**Product**
A compact linear slide driven by a stepper motor, with its controller built in.

**Who needs it and why**
Builders of light automation, camera rigs and laboratory set-ups need one short, controlled straight movement. They want to bolt it on, plug it in and run it without a computer or a separate drive box.

**Performance**
- Travel: at least 95 mm.
- Thrust: 200 N at up to 10 mm/s and 100 N at 15 mm/s, on 24 V. It may act at the load-mounting face.
- Payload: 4 kg, centred, lying flat.
- Stays put when power is cut, also standing upright with 4 kg.
- One full motor step moves the load 0.02 mm or less. Lost motion on reversal is 0.15 mm or less when new.
- Running into an obstruction or the end of travel does no damage.

**Size and mass**
- At most 300 x 55 x 60 mm without cables.
- At most 1.3 kg with leads and controls.

**Fits with**
- Loads: M4 screws at 10 mm pitch.
- Frames: M3 brackets anywhere along its sides, or standing on end on M4 screws at 10 mm pitch.
- The usual 4 mm round-slot magnetic switches.
- Supplies of 12 to 24 V DC with a 5.5 x 2.1 mm barrel plug; lower speed on 12 V is accepted.

**Operation and upkeep**
- Start, reverse and home are worked from the customer's panel, in 12 mm holes. Speed is set by hand at the slide.
- Dry indoor use, with dust and crumbs falling from above.
- Worn drive parts can be changed with ordinary hand tools.

**Volume and supply**
- 1,500 a year.
- We are a small motion-equipment maker with a machine shop and assembly benches. Outside firms supply sheet metal, castings, mouldings, profiles, turned parts, gears, springs, electronics, cable sets and finishing.

**Design reasoning**

**Thrust and holding choose the screw**

The brief asks for 200 N; I design for 230 N. I want at least 1.5 times the needed torque in hand, because a stepper that is short of torque loses its place.

A belt is the first alternative. On a small 16-tooth pulley of 2 mm pitch, radius 5.1 mm, a motor giving 0.35 N m pulls only 0.35 / 0.0051 = 69 N. It also lets an upright load fall when power goes. So it has to be a screw.

With an 8 mm trapezoidal screw, the mean thread radius is 3.5 mm. I take friction of 0.15 for greased brass on steel, a friction angle of 8.8 degrees on these flanks. A 4 mm lead has a helix of 10.3 degrees, steeper than that, so it runs back. At 200 N it also needs 200 x 0.0035 x tan 19.1° = 0.24 N m, a margin of only 1.44. A 2 mm lead has a helix of 5.2 degrees and holds itself. At 230 N it needs 230 x 0.0035 x tan 14° = 0.20 N m, a margin of 1.7. One full step of 1.8 degrees moves 2 / 200 = 0.01 mm.

The motor is a 42 mm square NEMA 17, 40 mm long, driven at 1.35 A a phase. I buy it with the rolled screw as its own shaft. A separate screw would fit, but it adds a coupling and a thrust bearing. The motor must therefore be bought with a thrust rating, 270 N running and 600 N peak. If the carriage jams, 0.35 N m makes about 0.35 / (0.0035 x tan 14°) = 400 N, so I check the fixings at that force.

**Rail under the screw, cover through the carriage**

I use a size 12 miniature rail with a long block. Beside the screw, the block's 28 mm channel and about 11 mm for the nut make 39 mm. Two 7 mm side walls bring that to 53 mm, and a switch head standing out 4.2 mm takes it past 55 mm. With the rail under the screw, rail, block and nut fit within a 42 mm wide base, and thrust has no sideways lever.

The heights follow. The rail sits at 6 mm and the block's top is at 19 mm. The nut's flange is 10.5 mm high and clears the block by 0.75 mm, which puts the screw axis at 25 mm. The motor's underside is then 4 mm above the base's, so the slide can lie on a flat surface.

Dirt falls from above. Bellows folding to a fifth of a 95 mm stroke would add 19 mm at each end and, even with no more travel than that, leave about 5 mm of the length allowed. A fixed cover adds none. The carriage is a U whose two cheeks pass either side of it, and the load bolts across the cheeks at 47 mm, 5 mm above the cover.

**The structure**

The base is a 167 mm length of extruded 6063. At 1,500 a year that is about 250 m of profile, and the die gives the side slots for nothing further. Milling the channel and undercut slots from a 42 x 30 mm bar would cut away more than half of it. The extruded floor isn't true enough to guide by, so a rail seat 12.1 mm wide is milled 1 mm into it. The upper side slots take 4 mm switches and the lower ones M3 square nuts. The cover is a second profile, 0.2 mm shorter, so that only the base spaces the end plates.

Both plates are 8 mm 6061, milled from flat bar. The motor plate carries the thrust. Pulled at 25 mm height and held by two M4 screws at 16 mm, it loads each screw with 400 x 25 / 16 / 2 = 313 N in a jam. At the other end the bumpers push at 34 mm height, which makes 425 N. The worst jam, 590 N as worked out below, raises these to 461 and 627 N. Even soft stainless, yielding at 210 MPa, carries 8.8 x 210 = 1,850 N in an M4 screw, so both are light for M4. Two dowels set the motor's axis over the rail. The base hides the motor's two lower holes, so only the upper two take screws from inside. The lower two take M3 tie rods from the rear, through the controller and motor into the plate.

The end plate holds a 5 mm bore ball bearing. A rolled screw is never quite straight, and its free end would swing. The journal slides in the bearing, so the motor alone fixes the screw endwise.

The carriage is milled 6061, 45 mm long, with eight M4 holes at 10 mm pitch. Thrust at its top acts 22 mm above the screw and puts 230 x 0.022 = 5 N m into the block, against a rating of some tens of N m for blocks of this size.

The nut is turned brass, screwed to the carriage's front. Its holes let it shift 0.4 mm sideways and down, and 0.25 mm up before the flange meets the carriage, so it can settle on the screw before tightening. Moulded polyurethane bumpers, two at each end, stop the carriage.

**Controls at the rear**

The controller sits behind the motor in a finned aluminium case, 30 mm long, milled from square bar. A thermal pad carries the driver chip's heat from the back of the board into it. A potentiometer with a moulded ABS knob sets the speed. Start, reverse and home are bought M12 buttons on a lead, which also carries the barrel socket. A magnetic switch in the base's slot and a magnet in the carriage mark home, at the motor end.

Rail, block, motor with screw, bearing, potentiometer, buttons, connectors, switch, magnet, thermal pad, warning labels and fasteners are bought. The board and cable sets come from electronics suppliers.

**Building it**

1. Screw the rail to the base and slide the block on.
2. Fit pins and bumpers to the motor plate and screw it to the base; the motor will cover these screws.
3. Wind the greased nut onto the screw and pass both through the plate's 22.05 mm bore. The nut's flange is 21.6 mm across for this. Fix the motor.
4. Stick the warning labels on the carriage's cheeks, drop it over the nut and screw it to the block. Tighten the nut with the carriage beside the motor, where the screw is best located.
5. Fit the switch and cover, then the end plate, tightened with the carriage beside it.
6. Fit the assembled controller over its studs and rods, plug in the leads and run the full stroke.

**Check against the brief**

- Travel: met, 167 - 2 x 7 - 45 = 108 mm between bumpers.
- 200 N at 10 mm/s: met on paper with twice the torque needed. The motor's torque at 300 rpm is to be tested, as is 100 N at 15 mm/s. On 12 V, expect about half the speed.
- Payload: 40 N is small for the block, as long ones of size 12 are rated for several thousand; met.
- Holding without power: met on paper, upright too. Thin grease and vibration narrow the gap between 5.2 and 8.8 degrees, so this is to be tested.
- Step: met, 0.01 mm.
- Lost motion: not shown yet. The thread has 0.10 mm of play, which leaves 0.05 mm of the 0.15 mm allowed. The motor bearings' share is to be tested. If it is more, the slide needs a motor with less end play or a nut without backlash.
- Jams and end stops: 400 N is under the motor's 600 N peak. Better grease, with friction of 0.10, raises the force to 0.35 / (0.0035 x tan 11.1°) = 510 N. Jammed at a crawl, the motor can give its holding torque, 0.405 N m at 1.35 A, which makes 590 N, so there is hardly any margin, and freedom from damage isn't shown. Before release, either the board must cut the current at a crawl or the motor must have a higher peak rating. This and bumper squash are to be tested.
- Size: met, 269.5 mm long over the knob, 46.2 mm wide over the switch and 52 mm high over the motor socket.
- Mass: met, about 1.05 kg. Motor and screw are 337 g, rail and block 162 g, the aluminium pieces about 440 g, and the rest a little over 100 g. A steel base would add some 400 g and miss.
- Load, switch, panel and supply fittings: met by M4 holes at 10 mm pitch, 4.3 mm round slots, M12 buttons and a 5.5 x 2.1 mm socket, with the load's two rows of holes 35 mm apart. Speed is set at the slide by the knob; met.
- Frame: met for standing on end. Side brackets fit anywhere along the 167 mm base, but not beside the motor, so that part is missed. Slots there would need extra bars round the motor and controller, so I ask the buyer whether brackets along the base alone will do. The model has no such bars; their fixing, and a way past the plugs at the controller's sides, would have to be worked out.
- Dirt: met for the screw from above. Seen from above, gaps of 2.5 mm remain each side of the cover, so nothing is sealed. Crumbs can reach the channel's floor, which the guide block clears by only 2 mm. Whether they hinder it is open; if they do, the cover needs lips or brushes that narrow the gaps.
- Upkeep: met. Four screws free the end plate and cover; the nut then unscrews and winds off the tip. A worn screw is changed together with the motor.

The weak spots are known. Thrust depends on grease, which must be renewed through the side gaps. The carriage can pinch fingers against the plates, so the customer's machine must guard it. Some will run it bare, so each cheek of the carriage carries a yellow pinch warning, 20 x 12 mm, on its outer face, where a load plate on top doesn't hide it. Before release, the slide's instructions must still call for the guard. A longer base would not cure this, as the carriage would still close on its bumpers. The motor socket stands 5 mm above the load face, so a long load plate must not reach back over it.

design.py (build123d, millimetres) builds the pieces and their assembly, and ends with product, the parts list, where each made piece names the folder of its shop programs. Its other words: bodies: what moves as one, the first standing still; joins: how the copies of a body hold; joints: a tree, each at 0 in the pose drawn; holds_by: the pair that keeps a setting, or hand, or load; stops: copies that meet at the end of a range; couples: gears, screws, belts and cables; order: each copy with the way it comes from, and how far; show: about six seconds of the product at work; comes_out: pulls right out; carries: the load of its use; yearly: how many are made in a year; spec: the ratings, loads, sizes and flows of such a product; harnesses: wires and cables with their ends, holds and runs, cut to length. Part 1 of 2:

FILE: design.py
"""Covered lead-screw slide with a NEMA 17 stepper motor and its controller. The axis runs along x, toward the motor."""
import math

from build123d import *


# Screws; all take medium thread locker
CORE = {2: 1.6, 2.5: 2.05, 3: 2.5, 4: 3.3}
CLEAR = {2: 2.2, 2.5: 2.9, 3: 3.4, 4: 4.5}
SIDES = (-1, 1)

# Base
LENGTH, WIDTH, BASE_H, BASE_CHAMFER = 167, 42, 30, 2
AXIS_Z = 25
CHANNEL_W, MOUTH_W, STEP_Z = 28, 30, 21
FLOOR_Z, SEAT_Z, SEAT_W = 7, 6, 12.1
SENSOR_Y, SENSOR_SLOT_D, SENSOR_MOUTH = 18.4, 4.3, 3.1  # C-slot for 4 mm magnetic switches
TEE_Z, TEE_MOUTH, TEE_W, TEE_LIP, TEE_DEPTH = 4.6, 3.4, 6.2, 1.2, 4  # T-slot for M3 square nuts, DIN 562
PROFILE_R, TEE_R = 0.4, 0.2  # the smaller radius leaves the nut a flat seat
VEE_Z, VEE = 20.7, 1.3
RIB_ZS, RIB_R = (9.5, 10.5, 11.5, 14.5, 15.5, 16.5, 17.5), 0.3
PORT_Y, PORT_Z = 17.5, 16
PORT_DEPTH, PORT_DRILLED, LOBE_DEPTH = 11, 13, 9  # threads in the ends of base and cover
PORTS = [(s * PORT_Y, PORT_Z) for s in SIDES]

# Four pins in the motor plate: two set the motor's axis over the rail, two carry the cover
PIN_D, PIN_L, PIN_OUT, PIN_PRESS, PIN_SLIP, PIN_LOOSE, PIN_DEPTH = 3, 12, 6, 2.98, 3.03, 3.1, 8
DOWELS = [(s * 11, FLOOR_Z / 2) for s in SIDES]

# Cover
LOBE_Y, LOBE_Z, LOBE_R, SKIRT_Z = 9.5, 39, 3, 36.5
CROWN_Z, CROWN_R, COVER_T = 41.5, 45, 2
COVER_L = LENGTH - 0.2  # the base alone spaces the plates
COVER_RIB_YS = (3.7, 5, 6.3)
LOBES = [(s * LOBE_Y, LOBE_Z) for s in SIDES]

# Plates
PLATE_T, CORNER = 8, 4
END_W, END_H, END_FOOT_R = 41.5, 43, 1
NOTCH_W, NOTCH_DEPTH, SENSOR_NOTCH_W = 8, 4.8, 4.4
LOBE_BORE, LOBE_BORE_DEPTH = 5, 2.7
NUT_POCKET_W, NUT_POCKET_IN, NUT_POCKET_DEPTH, NUT_POCKET_R = 5.8, 4.4, 6, 1.6  # holds a square nut inside the T-slot's outline
STAND_HOLES = [(s * 10, 10.5 + 10 * i) for s in SIDES for i in range(3)]
BEARING_D, BEARING_W, RELIEF_D, RELIEF = 11, 5, 8.5, 1  # bearing 685
BEARING_SEAT = 11.05  # with room for anodising and retaining compound
PILOT_BORE, MOTOR_BORE, MOTOR_BORE_DEPTH = 22.05, 6, 6
LABEL_L, LABEL_W, LABEL_DEPTH = 18, 4.5, 0.5

# Bumpers
BUMPER_D, BUMPER_L, BUMPER_R, BUMPER_Y, BUMPER_Z = 7.5, 7, 2.5, 17, 34
STEM_D, STEM_L, STEM_HOLE, STEM_HOLE_DEPTH = 4.5, 4.5, 4, 6.5  # the squeezed stem grows into the deeper hole
BUMPERS = [(s * BUMPER_Y, BUMPER_Z) for s in SIDES]

# Guide: miniature rail 12 with a long block
RAIL_W, RAIL_H, RAIL_L, RAIL_PITCH, RAIL_END, RAIL_BORE_DEPTH = 12, 8, 166, 25, 8, 4.5
RAIL_HOLES = [RAIL_END + RAIL_PITCH * i for i in range(7)]
RAIL_SCREWS = RAIL_HOLES[::2]
TRACK_Z, TRACK_R = 5.5, 1
BLOCK_W, BLOCK_H, BLOCK_GAP, BLOCK_L, WIPER_T, BLOCK_PITCH, BLOCK_THREAD = 27, 13, 3, 42.4, 1.5, 20, 3.5
WIPER_SCREWS, WIPER_THREAD = [(s * 9.5, 8) for s in SIDES], 5

# Carriage
CARRIAGE_X, CARRIAGE_L, CARRIAGE_W, CARRIAGE_TOP, CHEEK_T = 100, 45, 41, 47, 6
FOOT_Z, WEB_Z, WEB_TOP, FOOT_X, BLOCK_X = SEAT_Z + BLOCK_H, 30.5, 35, 4, 23.5
LOAD_PITCH, LOAD_DEPTH, LOAD_DRILLED, LOAD_SINK = 10, 8, 10, 4.6
LOAD_HOLES = [(CARRIAGE_L / 2 + LOAD_PITCH * (i - 1.5), s * (CARRIAGE_W - CHEEK_T) / 2) for s in SIDES for i in range(4)]
BLOCK_HOLES = [(BLOCK_X + a * BLOCK_PITCH / 2, b * BLOCK_PITCH / 2) for a in SIDES for b in SIDES]
BLOCK_SCREW_Z, BLOCK_BORE = 32, 6
RECESS_X, RECESS_Z, RECESS_L, RECESS_W, RECESS_DEPTH = 11, 41, 17.5, 5, 0.5
MAGNET_Y, MAGNET_D, MAGNET_HOLE, MAGNET_T = 10, 5, 5.1, 3  # its poles lie along the sensor's slot
WARNING_X, WARNING_Z, WARNING_L, WARNING_W, WARNING_T = 32.5, 39, 20, 12, 0.2  # pinch warning on each cheek, clear of the recess

# Lead screw and nut: Tr8 x 2, ISO 2904. The rolled screw is the motor's own shaft
# Screw, nut and guide block are filled with lithium grease NLGI 2, and take more through the side gaps
LEAD, MAJOR, ROOT, NUT_MAJOR, NUT_MINOR, GROOVE_TIP, FLANK = 2, 8, 5.5, 8.5, 6, 0.65, 15
JOURNAL_D, JOURNAL_END, END_FLOAT = 4.98, -5, 1  # slides in its bearing; the motor's bearings are the fixed end
NECK_D, THREAD_FROM, THREAD_TO, END_CHAMFER = 5.4, 3, 168, 0.4
NUT_D, NUT_L, NUT_SINK, FLANGE_D, FLANGE_W, FLANGE_T = 10.2, 15, 8.8, 21.6, 10.5, 2.5  # the flange passes the pilot bore
NUT_SLOT, FLANGE_HOLE = 11, 3.8  # the nut floats 0.4 each way until its screws are tight
NUT_PITCH, NUT_THREAD, NUT_DRILLED = 16, 6.3, 7.2
NUT_SCREWS = [(s * NUT_PITCH / 2, AXIS_Z) for s in SIDES]
NUT_X = CARRIAGE_X + FOOT_X - FLANGE_T

# Motor: NEMA 17
MOTOR_X, MOTOR_L, BELL_FRONT, BELL_REAR, STACK_D = LENGTH + PLATE_T, 40, 9, 8, 50
PILOT_D, PILOT_H, MOTOR_PITCH, MOTOR_THREAD = 22, 2, 31, 5
MOTOR_HOLES = [(a * MOTOR_PITCH / 2, b * MOTOR_PITCH / 2) for b in SIDES for a in SIDES]
# The upper holes take screws from the plate; the lower two studs of the controller pass through the motor into the plate
MOTOR_TAPPED, MOTOR_THROUGH = MOTOR_HOLES[2:], MOTOR_HOLES[:2]
MOTOR_SCREWS, TIE_RODS = ([(y, AXIS_Z + z) for y, z in pair] for pair in (MOTOR_TAPPED, MOTOR_THROUGH))
SOCKET_X, SOCKET_W, SOCKET_T, SOCKET_H = 34, 16, 5.6, 6  # JST PH, 6 ways

# Controller
CASE_X, CASE_L, BODY_L, TIP_R = MOTOR_X + MOTOR_L, 30, 12, 2
FIN_SPAN, FIN_PITCH, FIN_GAP, FIN_COUNT, CUTOUT_R = 20, 3, 1.5, 7, 5.5
FIN_DEPTH, SAW_D = 6, 20  # the gaps run out in the saw's curve
SAW_X, SAW_Y = BODY_L + math.sqrt(FIN_DEPTH * (SAW_D - FIN_DEPTH)), WIDTH / 2 - FIN_DEPTH + SAW_D / 2
FIN_GAPS = [FIN_PITCH * (i - FIN_COUNT / 2 + 1) for i in range(FIN_COUNT - 1)]
PANEL_L, PANEL_W, PANEL_DEPTH, PANEL_R = 7.5, 28, 0.4, 1.6
ROOM_W, ROOM_ARM, ROOM_DEPTH, ROOM_R, PILLAR_R = 38, 24.6, 10.5, 2.2, 3.2
BOARD_X, BOARD_T, BOARD_PLAY = 6.5, 1.6, 0.5
BOARD_SCREWS, BOSS_R, BOSS_THREAD, BOSS_DRILLED = [(-8, 15.3), (8, -15.3)], 3, 4.2, 5
DRIVER_AT, PAD_SIZE, PAD_T, PAD_GAP = (7, 3.5), (7, 10), 1, 0.8  # the pad is squeezed by a fifth
SOCKET_OUT, SENSOR_SOCKET_Z, WINDOW_DEPTH = WIDTH / 2, -6.5, 6.8
CONTROL_WAYS, CONTROL_PITCH = 20, 2  # JST PHD, two rows
WINDOWS = [((-ROOM_W / 2, 0), (7.5, 23)), ((0, ROOM_W / 2), (11, 7.5)), ((ROOM_W / 2, SENSOR_SOCKET_Z), (7.5, 9))]
# 9 mm potentiometer, pattern Alpha RD901F: M7 x 0.75 bush and 6 mm D shaft. Its nut holds it to the case
POT_Y, POT_BODY, POT_H, BUSH_D, BUSH_PITCH, BUSH_L = -7, (11.35, 9.5), 10, 7, 0.75, 5
POT_LEGS = [(7.5, -2.5, 1), (7.5, 0, 1), (7.5, 2.5, 1), (0, -4.8, 1.8), (0, 4.8, 1.8)]  # y and z from the shaft, and hole
SHAFT_D, SHAFT_FLAT, SHAFT_L, FLAT_L = 6, 4.5, 25, 12
POT_POCKET, POT_HOLE, POT_WALL, POT_WELL, POT_NUT_AF, POT_NUT_T = (15, 13), 7.2, 2, 14, 9, 2
POT_X = BOARD_X + BOARD_T + POT_H
POT_NUT_X = POT_X + POT_WALL
KNOB_X, KNOB_D, KNOB_L, KNOB_SKIRT, KNOB_STEP, FLUTES = 32.5, 11.5, 14, 8, 0.3, 24
KNOB_BORE, CRUSH, CRUSH_R = 6.15, 0.1, 0.4  # four crush ribs grip the shaft
KNOB_DEPTH, KNOB_SEAT = POT_X + SHAFT_L - KNOB_X, 4.5
STUD_OUT, STUD_L, TIE_ROD_L, WASHER_T = 3.5, 20, 62, 0.5

# Home sensor in the far slot, against the motor plate; it stays on from 5 mm before the bumpers to 2 mm into them
SENSOR_L, SENSOR_D, SENSOR_HEAD, SENSOR_HEAD_X, SENSOR_HEAD_L = 20, 4, 4, 5, 5
SENSOR_X = LENGTH - SENSOR_L
SENSOR_LIFT = 0.25  # its set screw bears on the slot's floor and lifts it against the lips

# Buttons (M12 bodies) and barrel connectors (5.5 x 2.1): where each lies, its bearing and its rise
BUTTON_D, BUTTON_L, BEZEL_D, BEZEL_T, CAP_D, CAP_H, CAP_STROKE, LUG_L, LUG_PITCH = 12, 21, 15.5, 2.5, 9.6, 5.5, 3, 3, 5
BUTTON_NUT_Z = BUTTON_L - BEZEL_T - 5
BUTTON_POSES = {"red": ((184, -53.5, 3.2), 110, 64), "blue": ((167, -55, 3.9), 130, 48), "yellow": ((143.5, -81.5, 5.3), -158, 22)}
JACK_POSE, JACK_ROLL = ((132, -57.5, 8.4), -29, 0), -60
GRIP_W, GRIP_H, GRIP_RIBS, TERMINAL_L, TERMINAL_PITCH = 13.5, 12.5, 6, 4.5, 5
TERMINAL_SCREWS, TERMINAL_SCREW_Z, TERMINAL_SCREW_L = [(2, s * TERMINAL_PITCH / 2) for s in SIDES], 4.5, 3
JACK_NOSE, JACK_L, PLUG_GAP, PLUG_L, GRIP_TAPER_L = 6, 29, 4, 21, 12

BELOW = (Align.CENTER, Align.CENTER, Align.MIN)
AHEAD = (Align.MIN, Align.CENTER, Align.CENTER)


def across(x):
    """The plane square to the axis at x; its coordinates are y and z."""
    return Plane.YZ.offset(x)


def holes(plane, points, diameter, depth):
    """Cylinders from a plane, against its normal if depth is negative."""
    with BuildPart() as p:
        with BuildSketch(plane), Locations(*points):
            Circle(diameter / 2)
        extrude(amount=depth)
    return p.part


def notches(y, z, width):
    """Two round-ended notches, open to the sides."""
    with BuildSketch() as s:
        with Locations(*[(side * (y + width / 2), z) for side in SIDES]):
            SlotCenterToCenter(width, width)
    return s.sketch


def motor_outline():
    with BuildSketch() as s:
        Rectangle(WIDTH, WIDTH)
        chamfer(s.vertices(), CORNER)
    return s.sketch


def base_section():
    side = WIDTH / 2
    with BuildSketch() as s:
        Polygon((0, 0), (side, 0), (side, BASE_H - BASE_CHAMFER), (side - BASE_CHAMFER, BASE_H), (MOUTH_W / 2, BASE_H),
                (MOUTH_W / 2, STEP_Z + 1), (CHANNEL_W / 2, STEP_Z), (CHANNEL_W / 2, FLOOR_Z), (0, FLOOR_Z), align=None)
        for z, depth, height in ((TEE_Z, TEE_DEPTH, TEE_MOUTH), (AXIS_Z, side - SENSOR_Y, SENSOR_MOUTH)):
            with Locations((side, z)):
                Rectangle(2 * depth, height, mode=Mode.SUBTRACT)
        with Locations((side - (TEE_LIP + TEE_DEPTH) / 2, TEE_Z)):
            Rectangle(TEE_DEPTH - TEE_LIP, TEE_W, mode=Mode.SUBTRACT)
        with Locations((side, VEE_Z)):
            Rectangle(VEE, VEE, rotation=45, mode=Mode.SUBTRACT)
        with Locations((SENSOR_Y, AXIS_Z)):
            Circle(SENSOR_SLOT_D / 2, mode=Mode.SUBTRACT)
        corners = [v for v in s.vertices() if v.X > 0]
        tee = [v for v in corners if CHANNEL_W / 2 < v.X < side and v.Y < TEE_Z + TEE_W]
        fillet([v for v in corners if v not in tee], PROFILE_R)
        fillet([v for v in s.vertices() if any(v.distance_to(corner) < 0.01 for corner in tee)], TEE_R)
        with Locations(*[(side, z) for z in RIB_ZS]):
            Circle(RIB_R, mode=Mode.SUBTRACT)
        mirror(about=Plane.YZ)
    return s.sketch


def make_base():
    with BuildPart() as p:
        with BuildSketch(across(0)):
            add(base_section())
        extrude(amount=LENGTH)
        with Locations((LENGTH / 2, 0, SEAT_Z)):
            Box(LENGTH, SEAT_W, FLOOR_Z, align=BELOW, mode=Mode.SUBTRACT)
        add([holes(Plane.XY, [(x, 0) for x in RAIL_SCREWS], 3, SEAT_Z),
             holes(across(LENGTH), DOWELS, PIN_SLIP, -PIN_DEPTH)], mode=Mode.SUBTRACT)
        for x, way in ((0, 1), (LENGTH, -1)):
            add([holes(across(x), PORTS, 4, way * PORT_DEPTH), holes(across(x), PORTS, CORE[4], way * PORT_DRILLED)], mode=Mode.SUBTRACT)
    return p.part


def cover_section():
    with BuildSketch() as s:
        with Locations((0, CROWN_Z - CROWN_R)):
            Circle(CROWN_R)
            Circle(CROWN_R - COVER_T, mode=Mode.SUBTRACT)
        with Locations((0, LOBE_Z)):
            Rectangle(2 * LOBE_Y, 4 * LOBE_R, mode=Mode.INTERSECT)
        with Locations(*LOBES):
            Circle(LOBE_R)
        with Locations(*[(y, (z + SKIRT_Z) / 2) for y, z in LOBES]):
            Rectangle(2 * LOBE_R, LOBE_Z - SKIRT_Z)
        with Locations((0, SKIRT_Z - 1)):
            Rectangle(WIDTH, 2, mode=Mode.SUBTRACT)
        fillet(s.vertices().group_by(Axis.Y)[0], 0.6)
        with Locations(*[(side * y, CROWN_Z - y * y / (2 * CROWN_R)) for y in COVER_RIB_YS for side in SIDES]):
            Circle(RIB_R, mode=Mode.SUBTRACT)
    return s.sketch


def make_cover():
    with BuildPart() as p:
        with BuildSketch(across(0)):
            add(cover_section())
        extrude(amount=COVER_L)
        add([holes(across(0), LOBES, 2.5, LOBE_DEPTH), holes(across(COVER_L), LOBES, PIN_LOOSE, -PIN_DEPTH)], mode=Mode.SUBTRACT)
    return p.part


def end_plate_outline():
    with BuildSketch() as s:
        Rectangle(END_W, END_H, align=(Align.CENTER, Align.MIN))
        chamfer(s.vertices().group_by(Axis.Y)[-1], CORNER)
        fillet(s.vertices().group_by(Axis.Y)[0], END_FOOT_R)
    return s.sketch


def nut_pockets():
    """Let square nuts into the T-slots."""
    with BuildSketch() as s:
        with Locations(*[(side * WIDTH / 2, TEE_Z) for side in SIDES]):
            RectangleRounded(2 * NUT_POCKET_IN, NUT_POCKET_W, NUT_POCKET_R)
    return s.sketch


def make_end_plate():
    inner, outer = across(0), across(-PLATE_T)
    with BuildPart() as p:
        with BuildSketch(outer):
            add(end_plate_outline())
            add(notches(SENSOR_Y, AXIS_Z, SENSOR_NOTCH_W), mode=Mode.SUBTRACT)
        extrude(amount=PLATE_T)
        with BuildSketch(outer):
            add(notches(PORT_Y, PORT_Z, NOTCH_W))
        extrude(amount=NOTCH_DEPTH, mode=Mode.SUBTRACT)
        with BuildSketch(inner):
            add(nut_pockets())
        extrude(amount=-NUT_POCKET_DEPTH, mode=Mode.SUBTRACT)
        add([holes(outer, PORTS, CLEAR[4], PLATE_T), holes(outer, STAND_HOLES, 4, PLATE_T),
             holes(outer, LOBES, CLEAR[2.5], PLATE_T), holes(outer, LOBES, LOBE_BORE, LOBE_BORE_DEPTH),
             holes(inner, [(0, AXIS_Z)], BEARING_SEAT, -BEARING_W), holes(inner, [(0, AXIS_Z)], RELIEF_D, -BEARING_W - RELIEF),
             holes(inner, BUMPERS, STEM_HOLE, -STEM_HOLE_DEPTH)], mode=Mode.SUBTRACT)
    return p.part


def motor_plate_outline():
    with BuildSketch() as s:
        Rectangle(WIDTH, AXIS_Z + WIDTH / 2, align=(Align.CENTER, Align.MIN))
        chamfer(s.vertices().group_by(Axis.Y)[-1], CORNER)
    return s.sketch


def make_motor_plate():
    inner, outer = across(0), across(PLATE_T)
    with BuildPart() as p:
        with BuildSketch(inner):
            add(motor_plate_outline())
        extrude(amount=PLATE_T)
        with BuildSketch(outer):
            add(notches(PORT_Y, PORT_Z, NOTCH_W))
        extrude(amount=-NOTCH_DEPTH, mode=Mode.SUBTRACT)
        with BuildSketch(Plane.XY.offset(AXIS_Z + WIDTH / 2)), Locations((PLATE_T / 2, 0)):
            SlotOverall(LABEL_L, LABEL_W, rotation=90)
        extrude(amount=-LABEL_DEPTH, mode=Mode.SUBTRACT)
        add([holes(inner, [(0, AXIS_Z)], PILOT_BORE, PLATE_T), holes(inner, PORTS, CLEAR[4], PLATE_T),
             holes(inner, MOTOR_SCREWS, CLEAR[3], PLATE_T), holes(inner, MOTOR_SCREWS, MOTOR_BORE, MOTOR_BORE_DEPTH),
             holes(inner, TIE_RODS, 3, PLATE_T), holes(inner, DOWELS + LOBES, PIN_PRESS, PLATE_T),
             holes(inner, BUMPERS, STEM_HOLE, STEM_HOLE_DEPTH)], mode=Mode.SUBTRACT)
    return p.part


def make_carriage():
    top, foot = Plane.XY.offset(CARRIAGE_TOP), across(FOOT_X)
    with BuildPart() as p:
        with Locations((CARRIAGE_L / 2, 0, WEB_Z)):
            Box(CARRIAGE_L, CARRIAGE_W, CARRIAGE_TOP - WEB_Z, align=BELOW)
        with Locations((CARRIAGE_L / 2, 0, WEB_TOP)):
            Box(CARRIAGE_L, CARRIAGE_W - 2 * CHEEK_T, CARRIAGE_TOP, align=BELOW, mode=Mode.SUBTRACT)
        with Locations(((FOOT_X + CARRIAGE_L) / 2, 0, FOOT_Z)):
            Box(CARRIAGE_L - FOOT_X, BLOCK_W, WEB_Z - FOOT_Z, align=BELOW)
            Box(CARRIAGE_L - FOOT_X, NUT_SLOT, WEB_Z - FOOT_Z, align=BELOW, mode=Mode.SUBTRACT)
        with Locations(top), Locations(*LOAD_HOLES):
            CounterSinkHole(2, LOAD_SINK / 2, LOAD_DEPTH, 90)
        with BuildSketch(Plane.XZ.offset(CARRIAGE_W / 2)), Locations((RECESS_X, RECESS_Z)):
            SlotOverall(RECESS_L, RECESS_W)
        extrude(amount=-RECESS_DEPTH, mode=Mode.SUBTRACT)
        add([holes(top, LOAD_HOLES, CORE[4], -LOAD_DRILLED),
             holes(top, BLOCK_HOLES, CLEAR[3], -CARRIAGE_TOP), holes(top, BLOCK_HOLES, BLOCK_BORE, BLOCK_SCREW_Z - CARRIAGE_TOP),
             holes(foot, NUT_SCREWS, 3, NUT_THREAD), holes(foot, NUT_SCREWS, CORE[3], NUT_DRILLED),
             holes(across(CARRIAGE_L), [(MAGNET_Y, AXIS_Z)], MAGNET_HOLE, -MAGNET_T)], mode=Mode.SUBTRACT)
    return p.part


def groove_turns(root, mouth, start, end):
    """The turns of a trapezoidal groove along z, from its root diameter to past the crests."""
    flare = abs(mouth - root) / 2 * math.tan(math.radians(FLANK))
    with BuildPart() as turn:
        with BuildSketch(Plane.XZ):
            corners = [(root / 2, -GROOVE_TIP / 2), (mouth / 2, -GROOVE_TIP / 2 - flare), (mouth / 2, GROOVE_TIP / 2 + flare), (root / 2, GROOVE_TIP / 2)]
            Polygon(*(corners if mouth > root else corners[::-1]), align=None)
        sweep(path=Edge.make_helix(LEAD, LEAD, root / 2), is_frenet=True)
    return [Pos(0, 0, start + LEAD * i) * turn.part for i in range(math.ceil((end - start) / LEAD))]


def make_lead_nut():
    with BuildPart() as p:
        with BuildSketch():
            Circle(FLANGE_D / 2)
            Rectangle(FLANGE_W, FLANGE_D, mode=Mode.INTERSECT)
            with GridLocations(0, NUT_PITCH, 1, 2):
                Circle(FLANGE_HOLE / 2, mode=Mode.SUBTRACT)
        extrude(amount=FLANGE_T)
        Cylinder(NUT_D / 2, NUT_L, align=BELOW)
        Cylinder(NUT_MINOR / 2, NUT_L, align=BELOW, mode=Mode.SUBTRACT)
        mouths = [e for e in p.edges().filter_by(GeomType.CIRCLE) if abs(e.radius - NUT_MINOR / 2) < 0.01]
        chamfer(mouths, (NUT_SINK - NUT_MINOR) / 2)
        add(groove_turns(NUT_MAJOR, NUT_MINOR - 0.4, -LEAD, NUT_L + LEAD), mode=Mode.SUBTRACT)
    return p.part


def make_bumper():
    with BuildPart() as p:
        with BuildSketch(Plane.XZ) as s:
            Polygon((0, -STEM_L), (STEM_D / 2 - 0.5, -STEM_L), (STEM_D / 2, 1 - STEM_L), (STEM_D / 2, 0), (BUMPER_D / 2, 0),
                    (BUMPER_D / 2 - 0.1, BUMPER_L), (0, BUMPER_L), align=None)
            fillet(s.vertices().group_by(Axis.Y)[-1].sort_by(Axis.X)[-1], BUMPER_R)
        revolve(axis=Axis.Z)
    return p.part


def room_outline(play=0):
    """The case's cavity, clear of the four stud pillars; with play, the board's outline."""
    with BuildSketch() as s:
        Rectangle(ROOM_W - 2 * play, ROOM_ARM - 2 * play)
        Rectangle(ROOM_ARM - 2 * play, ROOM_W - 2 * play)
        corners = s.vertices().sort_by_distance((0, 0, 0))
        fillet(corners[:4], PILLAR_R + play)
        fillet(s.vertices().sort_by_distance((0, 0, 0))[-8:], ROOM_R - play)
    return s.sketch


def under_board():
    """The room for the leads, round the two screw bosses."""
    with BuildSketch() as s:
        add(room_outline())
        for y, z in BOARD_SCREWS:
            reach = 2 * BOSS_R
            with Locations((y + math.copysign(reach, y), z + math.copysign(reach, z))):
                RectangleRounded(2 * (reach + BOSS_R), 2 * (reach + BOSS_R), BOSS_R, mode=Mode.SUBTRACT)
        fillet([v for v in s.vertices() if abs(abs(v.Y) - ROOM_W / 2) < 0.01 and abs(v.X) < ROOM_ARM / 4], ROOM_R)
    return s.sketch


def pot_pocket():
    with BuildSketch() as s:
        with Locations((POT_Y + 1.5, 0)):
            RectangleRounded(*POT_POCKET, ROOM_R)
    return s.sketch


def make_case():
    seat = BOARD_X + BOARD_T
    with BuildPart() as gaps:
        with BuildSketch(*[Plane.XY.offset(z) for z in FIN_GAPS]), Locations((SAW_X + CASE_L / 2, SAW_Y)):
            SlotCenterToCenter(CASE_L, SAW_D)
        extrude(amount=FIN_GAP / 2, both=True)
    with BuildPart() as p:
        Box(CASE_L, WIDTH, WIDTH, align=AHEAD)
        fillet(p.edges().group_by(Axis.X)[-1], TIP_R)
        with BuildSketch(across(0)):
            add(motor_outline())
        extrude(amount=CASE_L, mode=Mode.INTERSECT)
        with BuildSketch(across(BODY_L)), GridLocations(FIN_SPAN + WIDTH, FIN_SPAN + WIDTH, 2, 2):
            RectangleRounded(WIDTH, WIDTH, CUTOUT_R)
        extrude(amount=CASE_L, mode=Mode.SUBTRACT)
        add([gaps.part.rotate(Axis.X, 90 * i) for i in range(4)], mode=Mode.SUBTRACT)
        for outline, depth in ((room_outline(), seat), (under_board(), ROOM_DEPTH), (pot_pocket(), POT_X)):
            with BuildSketch(across(0)):
                add(outline)
            extrude(amount=depth, mode=Mode.SUBTRACT)
        with Locations((seat + PAD_GAP, *DRIVER_AT)):
            Box(ROOM_DEPTH - seat - PAD_GAP, *PAD_SIZE, align=AHEAD)
        for at, size in WINDOWS:
            with Locations((0, *at)):
                Box(WINDOW_DEPTH, *size, align=AHEAD, mode=Mode.SUBTRACT)
        with BuildSketch(Plane.XY.offset(WIDTH / 2), Plane.XZ.offset(WIDTH / 2)):
            RectangleRounded(2 * PANEL_L, PANEL_W, PANEL_R)
        extrude(amount=-PANEL_DEPTH, mode=Mode.SUBTRACT)
        add([holes(across(0), MOTOR_HOLES, CLEAR[3], BODY_L), holes(across(0), [(POT_Y, 0)], POT_HOLE, CASE_L),
             holes(across(POT_NUT_X), [(POT_Y, 0)], POT_WELL, CASE_L),
             holes(across(seat), BOARD_SCREWS, 2, BOSS_THREAD), holes(across(seat), BOARD_SCREWS, CORE[2], BOSS_DRILLED)], mode=Mode.SUBTRACT)
    return p.part


def make_board():
    """Its x runs along the product's -y, and its parts face the motor."""
    with BuildPart() as p:
        with BuildSketch():
            add(room_outline(BOARD_PLAY))
            for y, z, d in [(y, z, CLEAR[2]) for y, z in BOARD_SCREWS] + [(POT_Y + y, z, d) for y, z, d in POT_LEGS]:
                with Locations((-y, z)):
                    Circle(d / 2, mode=Mode.SUBTRACT)
        extrude(amount=BOARD_T)
    return p.part


def d_section(diameter):
    with BuildSketch() as s:
        Circle(diameter / 2)
        with Locations((SHAFT_FLAT - SHAFT_D + diameter, 0)):
            Rectangle(diameter, diameter, mode=Mode.SUBTRACT)
    return s.sketch


def knob_bore():
    """A tapered lead, and the D seat with its ribs."""
    rib, flat = SHAFT_D / 2 - CRUSH + CRUSH_R, SHAFT_D - SHAFT_FLAT
    with BuildPart() as p:
        Cone(SHAFT_D / 2 + 0.3, SHAFT_D / 2 + 0.1, KNOB_DEPTH - KNOB_SEAT, align=BELOW)
        with BuildSketch():
            add(d_section(KNOB_BORE))
        extrude(amount=KNOB_DEPTH)
        fillet(p.edges().group_by(Axis.Z)[-1], 0.5)
        with Locations(*[(x, y, KNOB_DEPTH - KNOB_SEAT) for x, y in ((rib - flat, 0), (-rib, 0), (0, rib), (0, -rib))]):
            Cylinder(CRUSH_R, KNOB_SEAT, align=BELOW, mode=Mode.SUBTRACT)
    return p.part


def make_knob():
    draft = math.tan(math.radians(1))
    with BuildPart() as p:
        for start, end, r in ((0, KNOB_SKIRT, KNOB_D / 2), (KNOB_SKIRT, KNOB_L, KNOB_D / 2 - KNOB_STEP)):
            with Locations((0, 0, start)):
                Cone(r, r - draft * (end - start), end - start, align=BELOW)
        fillet(p.edges().sort_by(Axis.Z)[-1], 0.8)
        with PolarLocations(KNOB_D / 2, FLUTES, 180 / FLUTES):
            Cone(0.3, 0.65, KNOB_L, align=BELOW, mode=Mode.SUBTRACT)
        add(knob_bore(), mode=Mode.SUBTRACT)
    return p.part


# Bought parts

def rail_section(play=0):
    with BuildSketch() as s:
        with Locations((0, RAIL_H / 2)):
            Rectangle(RAIL_W + 2 * play, RAIL_H + 2 * play)
        with Locations(*[(side * RAIL_W / 2, TRACK_Z) for side in SIDES]):
            Circle(TRACK_R - play, mode=Mode.SUBTRACT)
    return s.sketch


def make_rail():
    points = [(x, 0) for x in RAIL_HOLES]
    with BuildPart() as p:
        with BuildSketch(across(0)):
            add(rail_section())
        extrude(amount=RAIL_L)
        add([holes(Plane.XY, points, 3.5, RAIL_H), holes(Plane.XY.offset(RAIL_H), points, 6, -RAIL_BORE_DEPTH)], mode=Mode.SUBTRACT)
    return p.part


def block_section(inset=0):
    with BuildSketch() as s:
        with Locations((0, (BLOCK_H + BLOCK_GAP) / 2)):
            Rectangle(BLOCK_W - 2 * inset, BLOCK_H - BLOCK_GAP - 2 * inset)
        add(rail_section(0.02), mode=Mode.SUBTRACT)
    return s.sketch


def make_block():
    with BuildPart() as p:
        with BuildSketch(across(0)):
            add(block_section())
        extrude(amount=BLOCK_L / 2, both=True)
        add([holes(Plane.XY.offset(BLOCK_H), [(x - BLOCK_X, y) for x, y in BLOCK_HOLES], 3, -BLOCK_THREAD),
             *[holes(across(s * BLOCK_L / 2), WIPER_SCREWS, 2, -s * WIPER_THREAD) for s in SIDES]], mode=Mode.SUBTRACT)
    return p.part


def make_wiper():
    with BuildPart() as p:
        with BuildSketch(across(0)):
            add(block_section(0.4))
            with Locations(*WIPER_SCREWS):
                Circle(CLEAR[2] / 2, mode=Mode.SUBTRACT)
        extrude(amount=WIPER_T / 2, both=True)
    return p.part


def make_motor():
    with BuildPart() as p:
        with BuildSketch(across(0), across(MOTOR_L - BELL_REAR)):
            add(motor_outline())
        extrude(amount=BELL_REAR)
        with BuildSketch(across(0)):
            add(motor_outline())
        extrude(amount=BELL_FRONT)
        with BuildSketch(across(0)):
            Rectangle(WIDTH - 0.2, WIDTH - 0.2)
            Circle(STACK_D / 2, mode=Mode.INTERSECT)
        extrude(amount=MOTOR_L)
        with Locations((SOCKET_X + SOCKET_T / 2, 0, WIDTH / 2 + 2)):
            Box(1.5, SOCKET_W, 4, align=AHEAD)
        add(holes(across(0), [(0, 0)], PILOT_D, -PILOT_H))
        add([holes(across(-PILOT_H), [(0, 0)], MAJOR + 0.1, MOTOR_L), holes(across(0), MOTOR_THROUGH, CLEAR[3], MOTOR_L),
             holes(across(0), MOTOR_TAPPED, 3, MOTOR_THREAD), holes(across(MOTOR_L), MOTOR_TAPPED, 3, -MOTOR_THREAD)], mode=Mode.SUBTRACT)
    return p.part


def make_lead_screw():
    with BuildPart() as p:
        with Locations((0, 0, THREAD_FROM)):
            Cylinder(MAJOR / 2, CASE_X - PILOT_H - THREAD_FROM, align=BELOW)
        chamfer(p.edges().sort_by(Axis.Z)[0], (MAJOR - NECK_D) / 2)
        add(groove_turns(ROOT, MAJOR + 0.4, (NUT_X + LEAD / 2) % LEAD, THREAD_TO), mode=Mode.SUBTRACT)
        for d, start, end in ((JOURNAL_D, JOURNAL_END, END_FLOAT), (NECK_D, END_FLOAT, THREAD_FROM)):
            with Locations((0, 0, start)):
                Cylinder(d / 2, end - start, align=BELOW)
        chamfer(p.edges().sort_by(Axis.Z)[0], END_CHAMFER)
    return p.part


def make_motor_socket():
    with BuildPart() as p:
        Box(SOCKET_T, SOCKET_W, SOCKET_H, align=BELOW)
        with Locations((0, 0, SOCKET_H - 4.6)):
            Box(4.6, 14, SOCKET_H, align=BELOW, mode=Mode.SUBTRACT)
        with Locations((-SOCKET_T / 2, 0, 1.4)):
            Box(2, 9, SOCKET_H, align=BELOW, mode=Mode.SUBTRACT)
    return p.part


def make_ring(outside, bore, length):
    with BuildPart() as p:
        Cylinder(outside / 2, length, align=BELOW)
        Hole(bore / 2)
    return p.part


def make_screw(d, length, head_d, head_h, pan=False):
    with BuildPart() as p:
        Cylinder(head_d / 2, head_h, align=BELOW)
        fillet(p.edges().sort_by(Axis.Z)[-1], head_h * (0.5 if pan else 0.1))
        with BuildSketch(Plane.XY.offset(head_h)):
            RegularPolygon(0.47 * d, 6)
        extrude(amount=-head_h / 2, mode=Mode.SUBTRACT)
        add(holes(Plane.XY, [(0, 0)], d, -length))
    return p.part


def make_dome_nut():
    with BuildPart() as p:
        with BuildSketch():
            RegularPolygon(5.5 / 2, 6, major_radius=False)
        extrude(amount=2.4)
        Cylinder(2.6, 6, align=BELOW)
        fillet(p.edges().sort_by(Axis.Z)[-1], 2.4)
        Cylinder(1.5, 3.6, align=BELOW, mode=Mode.SUBTRACT)
    return p.part


def make_pot():
    with BuildPart() as p:
        with Locations((0, 0.8, 0)):
            Box(POT_H, *POT_BODY, align=AHEAD)
        for y, z, d in POT_LEGS:
            with Locations((-BOARD_T - 1, y, z)):
                Box(BOARD_T + 3, 0.5 * d, 0.5 * d, align=AHEAD)
        with Locations((1, POT_LEGS[0][0], 0)):  # where the three pins leave the body
            Box(1, 0.5, 6, align=AHEAD)
            Box(1, 2, 6, align=(Align.MIN, Align.MAX, Align.CENTER))
        add(holes(across(POT_H), [(0, 0)], BUSH_D, BUSH_L))
        add(holes(across(POT_H), [(0, 0)], SHAFT_D + 0.05, BUSH_L), mode=Mode.SUBTRACT)
    return p.part


def make_pot_shaft():
    with BuildPart() as p:
        Cylinder(SHAFT_D / 2, SHAFT_L - FLAT_L, align=BELOW)
        with BuildSketch():
            add(d_section(SHAFT_D))
        extrude(amount=SHAFT_L)
        chamfer(p.edges().group_by(Axis.Z)[-1], 0.6)
    return p.part


def make_pot_nut():
    with BuildPart() as p:
        with BuildSketch():
            RegularPolygon(POT_NUT_AF / 2, 6, major_radius=False)
        extrude(amount=POT_NUT_T)
        Hole(BUSH_D / 2)
    return p.part


def make_sensor():
    lip = WIDTH / 2 - SENSOR_Y - SENSOR_LIFT
    with BuildPart() as p:
        with BuildSketch(across(0)):
            Circle(SENSOR_D / 2)
            Rectangle(lip + 0.2, SENSOR_MOUTH - 0.4, align=(Align.MIN, Align.CENTER))
        extrude(amount=SENSOR_L)
        with Locations((SENSOR_HEAD_X, lip + 0.2 + SENSOR_HEAD / 2, 0)):
            Box(SENSOR_HEAD_L, SENSOR_HEAD, SENSOR_HEAD, align=AHEAD)
        add(holes(Plane.XZ.offset(SENSOR_D), [(3, 0)], 2, -2 * SENSOR_D), mode=Mode.SUBTRACT)
    return p.part


def make_button():
    with BuildPart() as p:
        Cylinder(BUTTON_D / 2 - 0.3, BUTTON_L, align=BELOW)
        with Locations(*[(0, 0, z) for z in range(8, BUTTON_L - 2)]):
            Cone(BUTTON_D / 2, BUTTON_D / 2 - 0.3, 0.7, align=BELOW)
        with Locations((0, 0, BUTTON_L - BEZEL_T)):
            Cylinder(BEZEL_D / 2, BEZEL_T, align=BELOW)
        chamfer(p.edges().group_by(Axis.Z)[-1], 1.3)
        with Locations((0, 0, BUTTON_L - CAP_H)):
            Cylinder(CAP_D / 2 + 0.05, CAP_H, align=BELOW, mode=Mode.SUBTRACT)
        with GridLocations(BUTTON_D - 0.6, 0, 2, 1), Locations((0, 0, 3)):
            Box(1.2, 3.5, 1.6, mode=Mode.SUBTRACT)
        with GridLocations(0, LUG_PITCH, 1, 2), Locations((0, 0, -LUG_L)):
            Box(2, 0.5, LUG_L, align=BELOW)
    return p.part


def make_button_nut():
    with BuildPart() as p:
        with BuildSketch():
            RegularPolygon(9, 6)
            Circle(8.4, mode=Mode.INTERSECT)
        extrude(amount=4.5)
        Hole(BUTTON_D / 2)
        with Locations((0, 0, 4.5)), PolarLocations(7.5, 12):
            Box(4, 1.8, 1.8, rotation=(45, 0, 0), mode=Mode.SUBTRACT)
    return p.part


def make_cap():
    with BuildPart() as p:
        Cylinder(CAP_D / 2, 2 * CAP_H - CAP_STROKE, align=BELOW)
        fillet(p.edges().sort_by(Axis.Z)[-1], 0.8)
    return p.part


def make_grip(nose, length):
    """Ribbed body of a barrel connector along x from its mouth, moulded round its screw terminal at the rear."""
    with BuildPart() as p:
        with BuildSketch(across(nose)):
            RectangleRounded(9.2, 9.2, 4)
        with BuildSketch(across(nose + GRIP_TAPER_L)):
            RectangleRounded(GRIP_W - 1, GRIP_H - 1, 1.5)
        loft()
        for i in range(GRIP_RIBS):
            f = i / GRIP_RIBS
            with BuildSketch(across(nose + GRIP_TAPER_L * f)):
                RectangleRounded(10.4 + (GRIP_W - 10.2) * f, 10.4 + (GRIP_H - 10.2) * f, 4.3 - 2.5 * f)
            extrude(amount=1.2)
        with BuildSketch(across(nose + GRIP_TAPER_L)):
            RectangleRounded(GRIP_W, GRIP_H, 1.8)
        extrude(amount=length - nose - GRIP_TAPER_L)
        add(Pos(length, 0, 0) * make_terminal(), mode=Mode.SUBTRACT)
        if nose:
            add(holes(across(0), [(0, 0)], 10, nose))
            add(holes(across(0), [(0, 0)], 5.5, 9), mode=Mode.SUBTRACT)
    return p.part


def make_terminal():
    with BuildPart() as p:
        with Locations((-1.5, 0, 1.5)):
            Box(TERMINAL_L + 1.5, 2 * TERMINAL_PITCH, 10, align=AHEAD)
        with Locations((-5, 0, 0)):  # anchor in the grip
            Box(5, 6, 4, align=AHEAD)
            Box(1.5, 2 * TERMINAL_PITCH, 7, align=AHEAD)
        add([holes(Plane.XY.offset(TERMINAL_SCREW_Z), TERMINAL_SCREWS, 3.6, 2),
             holes(Plane.XY.offset(TERMINAL_SCREW_Z), TERMINAL_SCREWS, 2, -TERMINAL_SCREW_Z),
             holes(across(TERMINAL_L), [(y, 0) for _, y in TERMINAL_SCREWS], 2.8, -3)], mode=Mode.SUBTRACT)
    return p.part


def make_terminal_screw():
    with BuildPart() as p:
        Cylinder(1.7, 1.5, align=BELOW)
        with Locations((0, 0, 1.5)), PolarLocations(0, 2, angular_range=180):
            Box(2.4, 0.6, 1.4, mode=Mode.SUBTRACT)
        add(holes(Plane.XY, [(0, 0)], 2, -TERMINAL_SCREW_L))
    return p.part


def make_barrel():
    with BuildPart() as p:
        Cylinder(5.5 / 2, PLUG_GAP + 9, align=BELOW)
        with Locations((0, 0, PLUG_GAP - 2.4)):
            Cylinder(3.3, 2.4, align=BELOW)
        Hole(2.1 / 2)
    return p.part


def pointing(at, bearing, rise):
    """A place whose x points along a bearing and a rise."""
    return Pos(at) * Rot(0, 0, bearing) * Rot(0, -rise, 0)

TO_X, FROM_X = Rot(0, 90, 0), Rot(0, -90, 0)
BUTTONS = {colour: pointing(*pose) * TO_X for colour, pose in BUTTON_POSES.items()}
JACK = pointing(*JACK_POSE) * Rot(JACK_ROLL, 0, 0)
PLUG = pointing(*JACK_POSE) * Pos(-PLUG_GAP, 0, 0) * Rot(0, 0, 180)
CASE = Pos(CASE_X, 0, AXIS_Z)
BOARD_BACK = CASE * Pos(BOARD_X + BOARD_T, 0, 0)

if __name__ == "__main__":
    bumper, wiper, button, button_nut, cap, terminal = make_bumper(), make_wiper(), make_button(), make_button_nut(), make_cap(), make_terminal()
    m2x5, m25x12, m4x12 = make_screw(2, 5, 4, 1.6, pan=True), make_screw(2.5, 12, 4.5, 2.5), make_screw(4, 12, 7, 4)
    m3x6, m3x8, m3x16 = (make_screw(3, length, 5.5, 3) for length in (6, 8, 16))
    button_m3x8, terminal_screw, pin = make_screw(3, 8, 5.7, 1.65, pan=True), make_terminal_screw(), holes(Plane.XY, [(0, 0)], PIN_D, PIN_L)
    stud, tie_rod = (holes(Plane.XY, [(0, 0)], 3, -length) for length in (STUD_L, TIE_ROD_L))
    washer, dome_nut = make_ring(7, 3.2, WASHER_T), make_dome_nut()
    warning_label = Box(WARNING_L, WARNING_T, WARNING_W)
    ends = ((-PLATE_T, 1, FROM_X), (MOTOR_X, -1, TO_X))
    assembly = Compound(children=[
        Location() * make_base(),  # Base-1
        Location() * make_cover(),  # Cover-1
        Location() * make_end_plate(),  # End plate-1
        Pos(LENGTH, 0, 0) * make_motor_plate(),  # Motor plate-1
        *[Pos(x + way * NOTCH_DEPTH, y, z) * turn * m4x12 for x, way, turn in ends for y, z in PORTS],  # Base screw
        *[Pos(LOBE_BORE_DEPTH - PLATE_T, y, z) * FROM_X * m25x12 for y, z in LOBES],  # Cover screw
        *[Pos(LENGTH - PIN_OUT, y, z) * TO_X * pin for y, z in DOWELS + LOBES],  # Pin
        *[Pos(x, y, z) * turn * bumper for x, turn in ((0, TO_X), (LENGTH, FROM_X)) for y, z in BUMPERS],  # Bumper
        Pos(0, 0, SEAT_Z) * make_rail(),  # Rail-1
        *[Pos(x, 0, SEAT_Z + RAIL_H - RAIL_BORE_DEPTH) * m3x8 for x in RAIL_SCREWS],  # Rail screw
        Pos(CARRIAGE_X + BLOCK_X, 0, SEAT_Z) * make_block(),  # Guide block-1
        *[Pos(CARRIAGE_X + BLOCK_X + s * (BLOCK_L + WIPER_T) / 2, 0, SEAT_Z) * wiper for s in SIDES],  # Wiper
        *[Pos(CARRIAGE_X + BLOCK_X + s * (BLOCK_L / 2 + WIPER_T), y, SEAT_Z + z) * Rot(0, 90 * s, 0) * m2x5 for s in SIDES for y, z in WIPER_SCREWS],  # Wiper screw
        Pos(CARRIAGE_X, 0, 0) * make_carriage(),  # Carriage-1
        *[Pos(CARRIAGE_X + x, y, BLOCK_SCREW_Z) * m3x16 for x, y in BLOCK_HOLES],  # Block screw
        Pos(CARRIAGE_X + CARRIAGE_L, MAGNET_Y, AXIS_Z) * FROM_X * holes(Plane.XY, [(0, 0)], MAGNET_D, MAGNET_T),  # Magnet-1
        *[Pos(CARRIAGE_X + WARNING_X, s * (CARRIAGE_W + WARNING_T) / 2, WARNING_Z) * warning_label for s in SIDES],  # Warning label
        Pos(NUT_X, 0, AXIS_Z) * TO_X * make_lead_nut(),  # Lead nut-1
        *[Pos(NUT_X, y, z) * FROM_X * button_m3x8 for y, z in NUT_SCREWS],  # Nut screw
        Pos(0, 0, AXIS_Z) * TO_X * make_lead_screw(),  # Lead screw-1
        Pos(-BEARING_W, 0, AXIS_Z) * TO_X * make_ring(6.9, 5, BEARING_W),  # Bearing inner ring-1
        Pos(-BEARING_W, 0, AXIS_Z) * TO_X * make_ring(BEARING_D, 7, BEARING_W),  # Bearing outer ring-1
        Pos(MOTOR_X, 0, AXIS_Z) * make_motor(),  # Motor-1
        Pos(MOTOR_X + SOCKET_X, 0, AXIS_Z + WIDTH / 2) * make_motor_socket(),  # Motor socket-1
        *[Pos(LENGTH + MOTOR_BORE_DEPTH, y, z) * FROM_X * m3x6 for y, z in MOTOR_SCREWS],  # Motor screw
        CASE * make_case(),  # Controller case-1
        BOARD_BACK * Pos(PAD_T / 2, *DRIVER_AT) * Box(PAD_T, *PAD_SIZE),  # Thermal pad-1
        BOARD_BACK * Location(Plane((0, 0, 0), (0, -1, 0), (-1, 0, 0))) * make_board(),  # Controller board-1
        *[CASE * Pos(BOARD_X, y, z) * FROM_X * m2x5 for y, z in BOARD_SCREWS],  # Board screw
        BOARD_BACK * Pos(0, POT_Y, 0) * make_pot(),  # Potentiometer-1
        CASE * Pos(POT_X, POT_Y, 0) * TO_X * make_pot_shaft(),  # Potentiometer shaft-1
        CASE * Pos(POT_NUT_X, POT_Y, 0) * TO_X * make_pot_nut(),  # Potentiometer nut-1
        CASE * Pos(KNOB_X, POT_Y, 0) * TO_X * make_knob(),  # Knob-1
        *[CASE * Pos(BODY_L + STUD_OUT, y, z) * TO_X * stud for y, z in MOTOR_TAPPED],  # Stud
        *[CASE * Pos(BODY_L + STUD_OUT, y, z) * TO_X * tie_rod for y, z in MOTOR_THROUGH],  # Tie rod
        *[CASE * Pos(BODY_L, y, z) * TO_X * washer for y, z in MOTOR_HOLES],  # Washer
        *[CASE * Pos(BODY_L + WASHER_T, y, z) * TO_X * dome_nut for y, z in MOTOR_HOLES],  # Dome nut
        Pos(SENSOR_X, SENSOR_Y + SENSOR_LIFT, AXIS_Z) * make_sensor(),  # Home sensor-1
        Pos(SENSOR_X + 3, SENSOR_Y - SENSOR_SLOT_D / 2 + 4, AXIS_Z) * Rot(-90, 0, 0) * holes(Plane.XY, [(0, 0)], 2, -4),  # Sensor screw-1
        BUTTONS["red"] * button,  # Red button-1
        BUTTONS["blue"] * button,  # Blue button-1
        BUTTONS["yellow"] * button,  # Yellow button-1
        BUTTONS["red"] * Pos(0, 0, BUTTON_NUT_Z) * button_nut,  # Red button nut-1
        BUTTONS["blue"] * Pos(0, 0, BUTTON_NUT_Z) * button_nut,  # Blue button nut-1
        BUTTONS["yellow"] * Pos(0, 0, BUTTON_NUT_Z) * button_nut,  # Yellow button nut-1
        BUTTONS["red"] * Pos(0, 0, BUTTON_L - CAP_H) * cap,  # Red cap-1
        BUTTONS["blue"] * Pos(0, 0, BUTTON_L - CAP_H + CAP_STROKE) * cap,  # Blue cap-1
        BUTTONS["yellow"] * Pos(0, 0, BUTTON_L - CAP_H + CAP_STROKE) * cap,  # Yellow cap-1
        JACK * make_grip(JACK_NOSE, JACK_L),  # Power socket-1
        JACK * Pos(JACK_L, 0, 0) * terminal,  # Socket terminal-1
        *[JACK * Pos(JACK_L + x, y, TERMINAL_SCREW_Z) * terminal_screw for x, y in TERMINAL_SCREWS],  # Socket screw
        PLUG * make_grip(0, PLUG_L),  # Power plug-1
        PLUG * Pos(PLUG_L, 0, 0) * terminal,  # Plug terminal-1
        *[PLUG * Pos(PLUG_L + x, y, TERMINAL_SCREW_Z) * terminal_screw for x, y in TERMINAL_SCREWS],  # Plug screw
        PLUG * FROM_X * make_barrel(),  # Plug barrel-1
    ])


def copies(name, *numbers):
    return [f"{name}-{n}" for n in numbers]


def put(names, way, travel, **more):
    return {"put": [names] if isinstance(names, str) else names, "from": list(way), "travel": travel, **more}


def point(place, *at):
    return [round(v, 3) for v in (place * Pos(*at)).position]


def direction(place, *way):
    return [round(v, 4) for v in (place * Pos(*way)).position - place.position]


def thread(d, pitch, start, end, male=False):
    return {"male": male, "d": d, "pitch": pitch, "from": list(start), "to": list(end)}


UP, FRONT, REAR, FAR = (0, 0, 1), (-1, 0, 0), (1, 0, 0), (0, 1, 0)
TRAVEL = [BUMPER_L - CARRIAGE_X, LENGTH - BUMPER_L - CARRIAGE_X - CARRIAGE_L]
DEGREES_A_MM = -360 / LEAD
CHAMPAGNE, BLACK = "#cfc3a0 anodised", "#28282b anodised"
MOTOR = ("NEMA 17 lead-screw stepper motor 42 x 40 with greased rolled stainless Tr8 x 2 screw, 180 long with 5 mm journal, "
         "two holes M3 at both ends and two 3.4 through, 1.8 degrees, 1.5 A, 2.3 ohm, 0.45 N m, thrust 270 N running and 600 N peak")
BLOCK = "miniature guide block MGN12H, greased"
POT = "potentiometer 9 mm RD901F, 10 k, M7 bush, 25 mm D shaft"
LATCHING, MOMENTARY = (f"panel push button M12, {kind}, 1 A 30 V" for kind in ("latching", "momentary"))
BUTTON_KINDS = {"red": LATCHING, "blue": MOMENTARY, "yellow": MOMENTARY}
CAP_COLOURS = {"red": "#ee3a28", "blue": "#2b86e8", "yellow": "#f2e24a"}
SOCKET, POWER_PLUG = (f"DC barrel {kind} 5.5 x 2.1 with screw terminal, 3 A" for kind in ("socket", "plug"))
TERMINAL = {"material": "PA6", "finish": "#35b858 plastic", "grams": 1.5,
            "threads": [thread(2, 0.4, (x, y, TERMINAL_SCREW_Z), (x, y, TERMINAL_SCREW_Z - TERMINAL_SCREW_L)) for x, y in TERMINAL_SCREWS]}
TERMINAL_SCREW = {"material": "steel", "finish": "nickel", "grams": 0.1, "threads": [thread(2, 0.4, (0, 0, 0), (0, 0, -TERMINAL_SCREW_L), male=True)]}
# Where the white sleeve on each button's lead ends, and the way in which the lead runs
MARKERS = {"red": ([180, -67.5, 2.5], [-0.3, -1, 0]), "blue": ([171, -69.5, 3], [0.25, -1, 0]), "yellow": ([158.5, -80, 4], [1, 0.1, 0])}


def lug(colour):
    return {"on": f"{colour.title()} button-1", "by": "solder", "at": point(BUTTONS[colour], 0, 0, -LUG_L / 2),
            "out": MARKERS[colour][1], "row": direction(BUTTONS[colour], 0, 1, 0), "pitch": LUG_PITCH}


def link(net, colour, ways):
    x, y = CASE_X + BOARD_X - 1.8, 1.5 - SOCKET_OUT
    zs = [AXIS_Z + CONTROL_PITCH * (way - CONTROL_WAYS / 2 - 1) / 2 for way in ways]
    a, b = (f"J1 way {way}" for way in ways)
    return {"name": f"{net} link", "ends": {end: {"on": BOARD, "by": "ferrule", "at": [x, y, z], "out": [0, -1, 0]} for end, z in zip((a, b), zs)},
            "runs": [[a, 10, [x + 1, y - 9, sum(zs) / 2], b]], "wires": [[net, f"{a}.1", f"{b}.1", f"AWG28 {colour}", 0.01]]}


BOARD = "Controller board-1"
PLUG_PARTS = ["Power plug-1", "Plug terminal-1", "Plug barrel-1", *copies("Plug screw", 1, 2)]
SENSOR_CORES = ((1, "VM", "brown"), (2, "SENSE", "black"), (3, "GND", "blue"))
HARNESSES = [
    {"name": "Motor lead",
     "ends": {"driver": {"board": BOARD, "ref": "J2"},
              "motor": {"on": "Motor socket-1", "by": "JST PH 6", "at": [MOTOR_X + SOCKET_X, 0, AXIS_Z + WIDTH / 2 + SOCKET_H], "out": UP, "row": FAR}},
     "runs": [["motor", 36, [212, 0, 60], [222, 0, 61], [225, 0, 55], "driver"]],
     "wires": [[net, f"driver.{a}", f"motor.{b}", f"AWG24 {colour}", 1.35]
               for net, a, b, colour in (("A1", 1, 1, "black"), ("A2", 2, 4, "green"), ("B2", 3, 3, "red"), ("B1", 4, 6, "blue"))]},
    {"name": "Controls",
     "ends": {"plug": {"board": BOARD, "ref": "J1"}, **{colour: lug(colour) for colour in BUTTONS},
              "power": {"on": "Socket terminal-1", "by": "screw", "at": point(JACK, JACK_L + TERMINAL_L, 0, 0),
                        "out": direction(JACK, 1, 0, 0), "row": direction(JACK, 0, 1, 0), "pitch": TERMINAL_PITCH}},
     "holds": {"wrap": {"at": [232, -33, 21], "along": [0.5, -0.8, -0.2]}, "fork": {"at": [176, -85, 6], "along": [-0.7, 0.7, 0]},
               **{f"{colour} marker": {"at": at, "along": along} for colour, (at, along) in MARKERS.items()}},
     "runs": [["plug", 20, "wrap"],
              {"via": ["wrap", 141, [241, -46, 16], [246, -65, 12], [244, -80, 9], [236, -91, 7], [219, -101, 6], [204, -103, 6], [188, -96, 6], "fork"], "cover": "clear spiral"},
              ["fork", 18, "power"], *[["fork", 19, f"{colour} marker"] for colour in BUTTONS],
              *[{"via": [f"{colour} marker", 13, colour], "cover": "white sleeve"} for colour in BUTTONS]],
     "wires": [["VIN", "plug.17", "power.1", "AWG22 red", 1.5], ["GND", "plug.19", "power.2", "AWG22 black", 1.5],
               *[[net, f"plug.{pin}", end, "AWG24 grey", 0.01] for net, pin, end in (
                   ("RUN", 11, "red.1"), ("GND", 9, "red.2"), ("HOME", 7, "blue.1"), ("GND", 5, "blue.2"), ("REV", 3, "yellow.1"), ("GND", 1, "yellow.2"))]]},
    {"name": "Sensor cable",
     "ends": {"plug": {"board": BOARD, "ref": "J3"},
              "strip": {"by": "strip", "at": [237, 25, 39], "along": [4, 0, -1]},
              "sensor": {"on": "Home sensor-1", "by": "lead", "at": [SENSOR_X + SENSOR_HEAD_X + SENSOR_HEAD_L, WIDTH / 2 + 0.2 + SENSOR_HEAD / 2, AXIS_Z], "out": REAR}},
     "holds": {"sleeve": {"at": [221, 25, 43], "along": [4, 0, -1]}},
     "runs": [["sensor", 74, [168, 24, 30], [179, 24, 41], [195, 24, 46], [208, 25, 46], "sleeve"],
              {"via": ["sleeve", 16.5, "strip"], "cover": "yellow shrink"},
              ["strip", 52, [243, 27, 32], [235, 31, 22], [223, 30, 19], "plug"]],
     "cables": [{"kind": "3x0.08 grey cable", "d": 2.8, "from": "sensor", "to": "strip",
                 "cores": [[net, str(pin), str(pin), colour, 0.01] for pin, net, colour in SENSOR_CORES]}],
     "wires": [[net, f"strip.{pin}", f"plug.{pin}", f"AWG28 {colour}", 0.01] for pin, net, colour in SENSOR_CORES]},
    # Two links set the microsteps; the middle one sets running to and fro
    link("MS1", "orange", (2, 6)), link("MODE", "violet", (10, 14)), link("MS2", "orange", (16, 20)),
]

product = {
    "name": "Stepper motor linear actuator module",
    "yearly": 1500,
    "pieces": {
        "Base": {"folder": "base", "material": "aluminium 6063-T6", "finish": CHAMPAGNE},
        "Cover": {"folder": "cover", "material": "aluminium 6063-T6", "finish": CHAMPAGNE},
        "End plate": {"folder": "end_plate", "material": "aluminium 6061-T6", "finish": BLACK},
        "Motor plate": {"folder": "motor_plate", "material": "aluminium 6061-T6", "finish": BLACK},
        "Carriage": {"folder": "carriage", "material": "aluminium 6061-T6", "finish": BLACK},
        "Lead nut": {"folder": "lead_nut", "material": "brass C360", "finish": "brass"},
